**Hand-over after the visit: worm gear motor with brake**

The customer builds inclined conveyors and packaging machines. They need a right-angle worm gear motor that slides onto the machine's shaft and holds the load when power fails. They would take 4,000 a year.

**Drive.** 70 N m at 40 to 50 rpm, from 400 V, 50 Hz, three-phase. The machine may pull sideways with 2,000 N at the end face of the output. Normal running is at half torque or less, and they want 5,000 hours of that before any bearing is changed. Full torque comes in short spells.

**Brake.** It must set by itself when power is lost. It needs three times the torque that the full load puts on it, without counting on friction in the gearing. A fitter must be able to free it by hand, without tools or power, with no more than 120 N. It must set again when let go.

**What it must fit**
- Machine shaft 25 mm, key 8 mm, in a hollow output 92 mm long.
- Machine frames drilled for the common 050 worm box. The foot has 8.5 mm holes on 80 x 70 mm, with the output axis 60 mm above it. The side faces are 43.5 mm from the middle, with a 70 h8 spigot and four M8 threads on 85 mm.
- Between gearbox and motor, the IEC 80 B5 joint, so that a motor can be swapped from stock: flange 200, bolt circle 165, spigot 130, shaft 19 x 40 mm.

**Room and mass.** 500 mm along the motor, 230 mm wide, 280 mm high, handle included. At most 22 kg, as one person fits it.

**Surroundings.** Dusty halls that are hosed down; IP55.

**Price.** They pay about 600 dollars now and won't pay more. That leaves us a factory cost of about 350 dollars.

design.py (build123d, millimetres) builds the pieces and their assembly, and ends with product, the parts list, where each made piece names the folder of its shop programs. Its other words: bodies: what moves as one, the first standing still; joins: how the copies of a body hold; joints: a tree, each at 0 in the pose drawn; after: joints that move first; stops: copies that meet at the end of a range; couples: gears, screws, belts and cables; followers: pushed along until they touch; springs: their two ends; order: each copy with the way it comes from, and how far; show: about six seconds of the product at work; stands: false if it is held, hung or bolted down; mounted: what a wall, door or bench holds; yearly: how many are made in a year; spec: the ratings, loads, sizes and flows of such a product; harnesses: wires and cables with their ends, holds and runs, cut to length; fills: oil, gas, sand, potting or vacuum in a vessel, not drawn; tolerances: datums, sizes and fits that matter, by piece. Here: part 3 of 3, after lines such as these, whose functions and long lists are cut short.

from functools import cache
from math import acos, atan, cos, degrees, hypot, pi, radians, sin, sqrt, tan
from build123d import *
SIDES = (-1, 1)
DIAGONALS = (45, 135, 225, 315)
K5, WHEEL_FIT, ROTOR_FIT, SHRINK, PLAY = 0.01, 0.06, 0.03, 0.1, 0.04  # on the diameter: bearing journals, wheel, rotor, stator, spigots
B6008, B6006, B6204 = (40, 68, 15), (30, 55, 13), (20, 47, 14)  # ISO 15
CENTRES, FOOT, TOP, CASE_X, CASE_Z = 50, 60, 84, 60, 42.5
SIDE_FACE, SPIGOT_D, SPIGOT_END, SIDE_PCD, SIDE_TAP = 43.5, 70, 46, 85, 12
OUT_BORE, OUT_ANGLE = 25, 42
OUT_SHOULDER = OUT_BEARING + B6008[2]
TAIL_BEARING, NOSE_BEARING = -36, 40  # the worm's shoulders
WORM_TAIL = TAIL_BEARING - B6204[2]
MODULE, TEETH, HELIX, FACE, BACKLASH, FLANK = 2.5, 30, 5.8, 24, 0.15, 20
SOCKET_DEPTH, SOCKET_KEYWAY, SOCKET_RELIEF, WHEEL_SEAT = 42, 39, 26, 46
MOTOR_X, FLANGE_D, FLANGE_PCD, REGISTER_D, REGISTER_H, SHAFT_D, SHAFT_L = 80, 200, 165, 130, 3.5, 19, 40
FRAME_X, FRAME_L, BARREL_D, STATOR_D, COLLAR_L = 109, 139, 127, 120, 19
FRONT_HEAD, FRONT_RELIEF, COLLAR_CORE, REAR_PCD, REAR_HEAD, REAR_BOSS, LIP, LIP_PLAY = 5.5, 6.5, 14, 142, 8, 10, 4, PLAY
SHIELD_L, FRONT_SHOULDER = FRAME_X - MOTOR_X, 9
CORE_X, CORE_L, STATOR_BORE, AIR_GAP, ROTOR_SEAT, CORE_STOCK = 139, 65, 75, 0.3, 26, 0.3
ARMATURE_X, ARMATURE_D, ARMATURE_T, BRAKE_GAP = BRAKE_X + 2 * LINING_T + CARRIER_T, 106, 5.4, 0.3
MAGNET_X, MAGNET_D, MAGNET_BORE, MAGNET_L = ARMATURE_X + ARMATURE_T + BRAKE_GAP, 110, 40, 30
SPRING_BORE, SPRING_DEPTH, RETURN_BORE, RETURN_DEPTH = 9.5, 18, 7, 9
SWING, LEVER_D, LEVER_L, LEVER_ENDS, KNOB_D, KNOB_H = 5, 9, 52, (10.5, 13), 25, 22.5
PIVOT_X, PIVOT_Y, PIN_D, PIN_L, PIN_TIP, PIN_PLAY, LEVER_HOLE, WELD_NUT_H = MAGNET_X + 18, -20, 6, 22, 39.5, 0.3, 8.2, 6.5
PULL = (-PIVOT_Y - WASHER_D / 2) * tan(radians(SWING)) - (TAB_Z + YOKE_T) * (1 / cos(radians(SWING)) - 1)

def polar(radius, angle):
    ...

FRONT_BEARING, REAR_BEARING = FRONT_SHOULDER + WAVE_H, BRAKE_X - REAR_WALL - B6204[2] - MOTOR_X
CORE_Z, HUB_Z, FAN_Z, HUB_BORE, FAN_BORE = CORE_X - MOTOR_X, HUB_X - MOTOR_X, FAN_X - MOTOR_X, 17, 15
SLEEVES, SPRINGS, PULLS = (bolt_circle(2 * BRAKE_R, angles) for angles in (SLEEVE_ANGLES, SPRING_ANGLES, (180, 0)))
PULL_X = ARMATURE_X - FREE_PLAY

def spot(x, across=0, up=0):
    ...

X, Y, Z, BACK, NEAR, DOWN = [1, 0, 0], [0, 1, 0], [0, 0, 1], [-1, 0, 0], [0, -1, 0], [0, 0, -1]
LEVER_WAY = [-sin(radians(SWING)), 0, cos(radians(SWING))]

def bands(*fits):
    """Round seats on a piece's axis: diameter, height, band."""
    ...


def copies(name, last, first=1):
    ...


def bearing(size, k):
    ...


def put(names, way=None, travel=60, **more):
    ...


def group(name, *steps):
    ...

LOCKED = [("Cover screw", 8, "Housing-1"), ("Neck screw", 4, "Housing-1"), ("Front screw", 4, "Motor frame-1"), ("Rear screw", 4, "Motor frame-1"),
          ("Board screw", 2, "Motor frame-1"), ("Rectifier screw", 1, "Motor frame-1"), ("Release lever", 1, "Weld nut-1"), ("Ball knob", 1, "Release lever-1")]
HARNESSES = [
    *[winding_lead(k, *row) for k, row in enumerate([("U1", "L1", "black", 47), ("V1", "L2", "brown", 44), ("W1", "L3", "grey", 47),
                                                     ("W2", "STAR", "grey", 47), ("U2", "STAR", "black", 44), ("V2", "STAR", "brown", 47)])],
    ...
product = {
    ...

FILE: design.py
    "joins": [
        ["Worm wheel-1", "Hollow shaft-1", "press"], ["Rotor core-1", "Motor shaft-1", "press"], ["Stator core-1", "Motor frame-1", "press"],  # the frame is shrunk on
        *[[name, "Hollow shaft-1", "press"] for name in copies("Bearing 6008 inner", 2)],
        *[[name, "Motor shaft-1", "press"] for name in (*copies("Bearing 6204 2RS inner", 2), "Fan-1")],
        *[[name, "Motor shaft-1", "press"] for name in ("Drive key-1", *copies("Small key", 2))],  # tapped into P9 seats, drawn size on size
        ["Bearing 6204 inner-1", "Worm-1", "press"], ["Bearing 6006 inner-1", "Worm-1", "press"],
        # the seals' rubber rims are 0.2 to 0.3 oversize as sold, and drawn as fitted
        ["Output seal-1", "Housing-1", "press"], ["Output seal-2", "Cover-1", "press"], ["Input seal-1", "Input flange-1", "press"], ["End cap-1", "Housing-1", "press"],
        ["Motor seal-1", "Flange shield-1", "press"], ["Motor seal-2", "Brake shield-1", "press"], ["Brake seal-1", "Magnet body-1", "press"],
        ["Rotor cage-1", "Rotor core-1", "overmould"],  # die-cast through the slots
        ["Stator winding-1", "Stator core-1", "glue"],  # slot wedges and varnish
        *[[name, "Brake disc-1", "glue"] for name in copies("Brake lining", 2)],
        *[["Coil potting-1", name, "glue"] for name in ("Magnet body-1", "Brake coil-1", "Coil former-1")],
        ["Lid gasket-1", "Box lid-1", "glue"],  # self-adhesive: it stays in its groove when the lid is off
        ["Weld nut-1", "Yoke-1", "weld"],  # projection weld
        ["Dust band-1", "Magnet body-1", "press"],  # stretched on
        *[[name, "Magnet body-1", "press"] for name in copies("Pull seal", 2)],  # O-rings, drawn as squeezed
        ["Stator pin-1", "Motor frame-1", "press"], *[[name, "Magnet body-1", "press"] for name in copies("Pivot pin", 2)],
        *[[name, host, "glue"] for screw, count, host in LOCKED for name in copies(screw, count)],  # threads set with thread locker
    ],
    "joints": [
        {"name": "release", "type": "hinge", "on": "frame", "moves": "lever", "at": spot(PIVOT_X, 0, PIVOT_Y), "axis": Y, "range": [0, SWING]},  # ends as the armature lands
        *[{"name": f"pull {k}", "type": "slide", "on": "frame", "moves": f"pull {k}", "at": spot(MAGNET_X, *p), "axis": X, "range": [0, PULL]} for k, p in enumerate(PULLS, 1)],
        {"name": "lift", "type": "slide", "on": "frame", "moves": "armature", "at": spot(ARMATURE_X), "axis": X, "range": [0, BRAKE_GAP]},  # as set; it wears to 0.5
        # the rotor turns once the armature is lifted: by the coil in service, by the lever without current
        {"name": "motor", "type": "hinge", "on": "frame", "moves": "rotor", "at": spot(MOTOR_X), "axis": X, "after": {"release": SWING}},
        {"name": "output", "type": "hinge", "on": "frame", "moves": "output", "at": [0, 0, FOOT], "axis": NEAR},
    ],
    "couples": [{"follows": "output", "drive": "motor", "ratio": 1 / TEETH, "between": ["Worm wheel-1", "Worm-1"]}],
    "followers": [
        *[{"joint": f"pull {k}", "between": [f"Pull washer-{k + 2}", "Yoke-1"], "toward": -1} for k in (1, 2)],
        {"joint": "lift", "between": ["Armature-1", "Pull washer-1"], "toward": -1},
    ],
    "stops": [
        {"joint": "release", "at": 0, "between": ["Yoke-1", "Magnet body-1"]},
        {"joint": "lift", "at": BRAKE_GAP, "between": ["Armature-1", "Magnet body-1"]},
    ],
    "springs": [
        *[{"copy": f"Brake spring-{k}", "from": ["armature", spot(ARMATURE_X + ARMATURE_T, *p)], "to": ["frame", spot(MAGNET_X + SPRING_DEPTH, *p)]} for k, p in enumerate(SPRINGS, 1)],
        *[{"copy": f"Return spring-{k}", "from": [f"pull {k}", spot(PULL_X, *p)], "to": ["frame", spot(MAGNET_X + RETURN_DEPTH, *p)]} for k, p in enumerate(PULLS, 1)],
    ],
    "order": [
        put("Housing-1"),
        group("wheel", put("Hollow shaft-1"), put("Wheel key-1", [-cos(radians(OUT_ANGLE)), 0, -sin(radians(OUT_ANGLE))]), put("Worm wheel-1", NEAR, 70),
              put("Wheel circlip-1", NEAR), put(bearing(6008, 1), Y), put(bearing(6008, 2), NEAR)),
        put("@wheel", NEAR, 100),
        group("cover", put("Cover-1"), put("Output shim-1", Y), put("Cover O-ring-1", Y)), put("@cover", NEAR), put(copies("Cover screw", 8), NEAR),
        put("Worm-1", path=[[0, 0, 6], [130, 0, 0]]), put(bearing(6006, 1), X), put(bearing(6204, 1), BACK),  # the bare worm passes over the wheel and drops into its throat
        group("bell", put("Input flange-1"), put("Input seal-1", X), put("Flange O-ring-1", BACK)), put("@bell", X),
        put(copies("Neck screw", 4), X), put("Worm shim-1", BACK), put("Bore circlip-1", BACK), put("End cap-1", BACK),
        put("Output seal-1", Y), put("Output seal-2", NEAR), put("Plug ring-1", Z), put("Oil plug-1", Z),
        group("motor",
              put("Motor frame-1"),
              group("stator", put("Stator core-1"), put("Stator winding-1", in_place="wound")), put("@stator", X, 150), put("Stator pin-1", Z),
              group("front", put("Flange shield-1"), put("Wave washer-1", X)), put("@front", BACK), put(copies("Front screw", 4), BACK),
              group("rotor", put("Rotor core-1"), put("Rotor cage-1", X, 90), put("Motor shaft-1", X, 190),  # the cage is cast in the core
                    put(bearing("6204 2RS", 1), BACK, 80),
                    group("rear", put("Brake shield-1"), put(bearing("6204 2RS", 2), BACK), put("Bore circlip-2", BACK)), put("@rear", X, 130)),
              put("@rotor", X, 230), put(copies("Rear screw", 4), X),
              put("Motor seal-1", BACK), put("Motor seal-2", X, 110), put(["Drive key-1", "Small key-1"], Y, 20),
              put("Brake hub-1", X, 100), put("Hub circlip-1", X, 80),
              group("disc", put("Brake disc-1"), put("Brake lining-1", BACK), put("Brake lining-2", X)), put("@disc", X, 100),
              group("brake",
                    put("Magnet body-1"), group("coil", put("Coil former-1"), put("Brake coil-1", in_place="wound")), put("@coil", BACK), put("Coil potting-1", in_place="poured"),
                    group("yoke", put("Yoke-1"), put("Weld nut-1", DOWN, 20)), put("@yoke", X), put("Pivot pin-1", NEAR), put("Pivot pin-2", Y),
                    put(copies("Pull seal", 2), BACK), put(copies("Seal washer", 2), BACK),  # the washers don't pass the armature's holes
                    put(copies("Brake spring", 4), BACK), put("Armature-1", BACK), put(copies("Gap sleeve", 3), BACK),
                    put(copies("Return spring", 2), BACK), put(copies("Pull washer", 2), BACK), put(copies("Pull bolt", 2), BACK),
                    put(copies("Pull washer", 4, 3), X), put(copies("Pull nut", 2), X), put("Dust band-1", BACK)),  # the band is folded back while the gap is set
              put("@brake", X, 100), put(copies("Brake washer", 3), X), put(copies("Brake screw", 3), X), put("Brake seal-1", X, 70),
              put("Small key-2", Y, 20), put("Fan-1", X), put("Fan circlip-1", X),  # the fan's key goes in once the seal's lip has passed
              put("Grommet-1", X, 15), put(["Terminal board-1", *copies("Terminal stud", 6)], Z), put(copies("Board screw", 2), Z),
              put("Earth washer-1", Z), put("Earth lock washer-1", Z), put("Earth screw-1", Z), put("Rectifier-1", Z), put("Rectifier screw-1", Z),
              put(copies("Terminal nut", 6), Z), *[put([f"Star link-{k}", f"Link washer-{k}"], Z) for k in (1, 2)], put("Star link-3", Z),
              put(copies("Terminal washer", 6), Z), put(copies("Terminal nut", 12, 7), Z),
              put("Cable gland-1", Y), group("lid", put("Box lid-1"), put("Lid gasket-1", DOWN)), put("@lid", Z), put(copies("Lid washer", 2), Z), put(copies("Lid screw", 2), Z),
              put("Cowl-1", X, 130), *[put(f"{name}-{k}", [0, *polar(1, a)], 20) for name in ("Cowl washer", "Cowl screw") for k, a in enumerate(DIAGONALS, 1)],
              put("Release lever-1", LEVER_WAY), put("Ball knob-1", LEVER_WAY), put("Rating plate-1", NEAR), put(copies("Plate screw", 2), NEAR)),
        put("@motor", X), put(copies("Flange bolt", 4), BACK, 45),
        *[put(f"{name}-{k}", path=[[20, 0, 0], [0, *polar(60, a)]]) for name in ("Flange washer", "Flange nut") for k, a in enumerate(DIAGONALS, 1)],
    ],
    "tolerances": {  # these fits are drawn and cut at the middle of their bands
        "Hollow shaft": bands((WHEEL_SEAT + WHEEL_FIT, 0, "js6"), *[(B6008[0] + K5, s * OUT_SHOULDER, "js5") for s in SIDES]),
        "Worm wheel": bands((WHEEL_SEAT, 0, "JS7")),
        "Worm": bands((B6204[0] + K5, WORM_TAIL + B6204[2] / 2, "js5"), (B6006[0] + K5, NOSE_BEARING + B6006[2] / 2, "js5")),
        "Motor shaft": bands((ROTOR_SEAT + ROTOR_FIT, CORE_Z + CORE_L / 2, "js6"), *[(B6204[0] + K5, z + B6204[2] / 2, "js5") for z in (FRONT_BEARING, REAR_BEARING)]),
        "Rotor core": bands((ROTOR_SEAT, CORE_L / 2, "JS6")),
        "Stator core": bands((STATOR_D + SHRINK, CORE_L / 2, "js6")),
        "Motor frame": bands((STATOR_D, FRAME_L / 2, "JS7")),
        "Flange shield": bands((STATOR_D - LIP_PLAY, SHIELD_L + LIP / 2, "js7")),
        "Brake shield": bands((STATOR_D - LIP_PLAY, -LIP / 2, "js7")),
    },
    "harnesses": HARNESSES,
    "show": [{"move": {"release": SWING}, "seconds": 1}, {"move": {"motor": 180 * TEETH}, "seconds": 4, "steady": True}, {"move": {"release": 0}, "seconds": 1}],
    "fills": [{"in": "Housing-1", "of": "synthetic gear oil", "litres": 0.15}],  # the worm's thread and bearings dip
    "stands": False,  # the motor overhangs; the case is bolted to its machine
    "mounted": ["Housing-1"],
    "spec": {
        "volts": 400, "watts": 550, "ip": 55, "size": [448, 200, 252], "grams": 18900,
        "mates": [["Housing-1", "worm box 050"], ["Hollow shaft-1", "keyed hub 25"],
                  ["Input flange-1", "IEC 80 B5 input", spot(MOTOR_X), X], ["Flange shield-1", "IEC 80 B5 motor", spot(MOTOR_X), X]],
        "loads": [{"joint": "output", "newton_metres": 80}, {"on": "Hollow shaft-1", "newtons": 2270, "way": DOWN, "at": [0, -SPIGOT_END, FOOT]}, {"joint": "release", "newtons": 200}],
        "work": [{"drive": "motor", "by": "motor", "out": "output", "travel": 360 / TEETH, "newtons": 80000, "rated": 3750},
                 {"drive": "release", "by": "hand", "out": "lift", "travel": BRAKE_GAP}],
    },
}
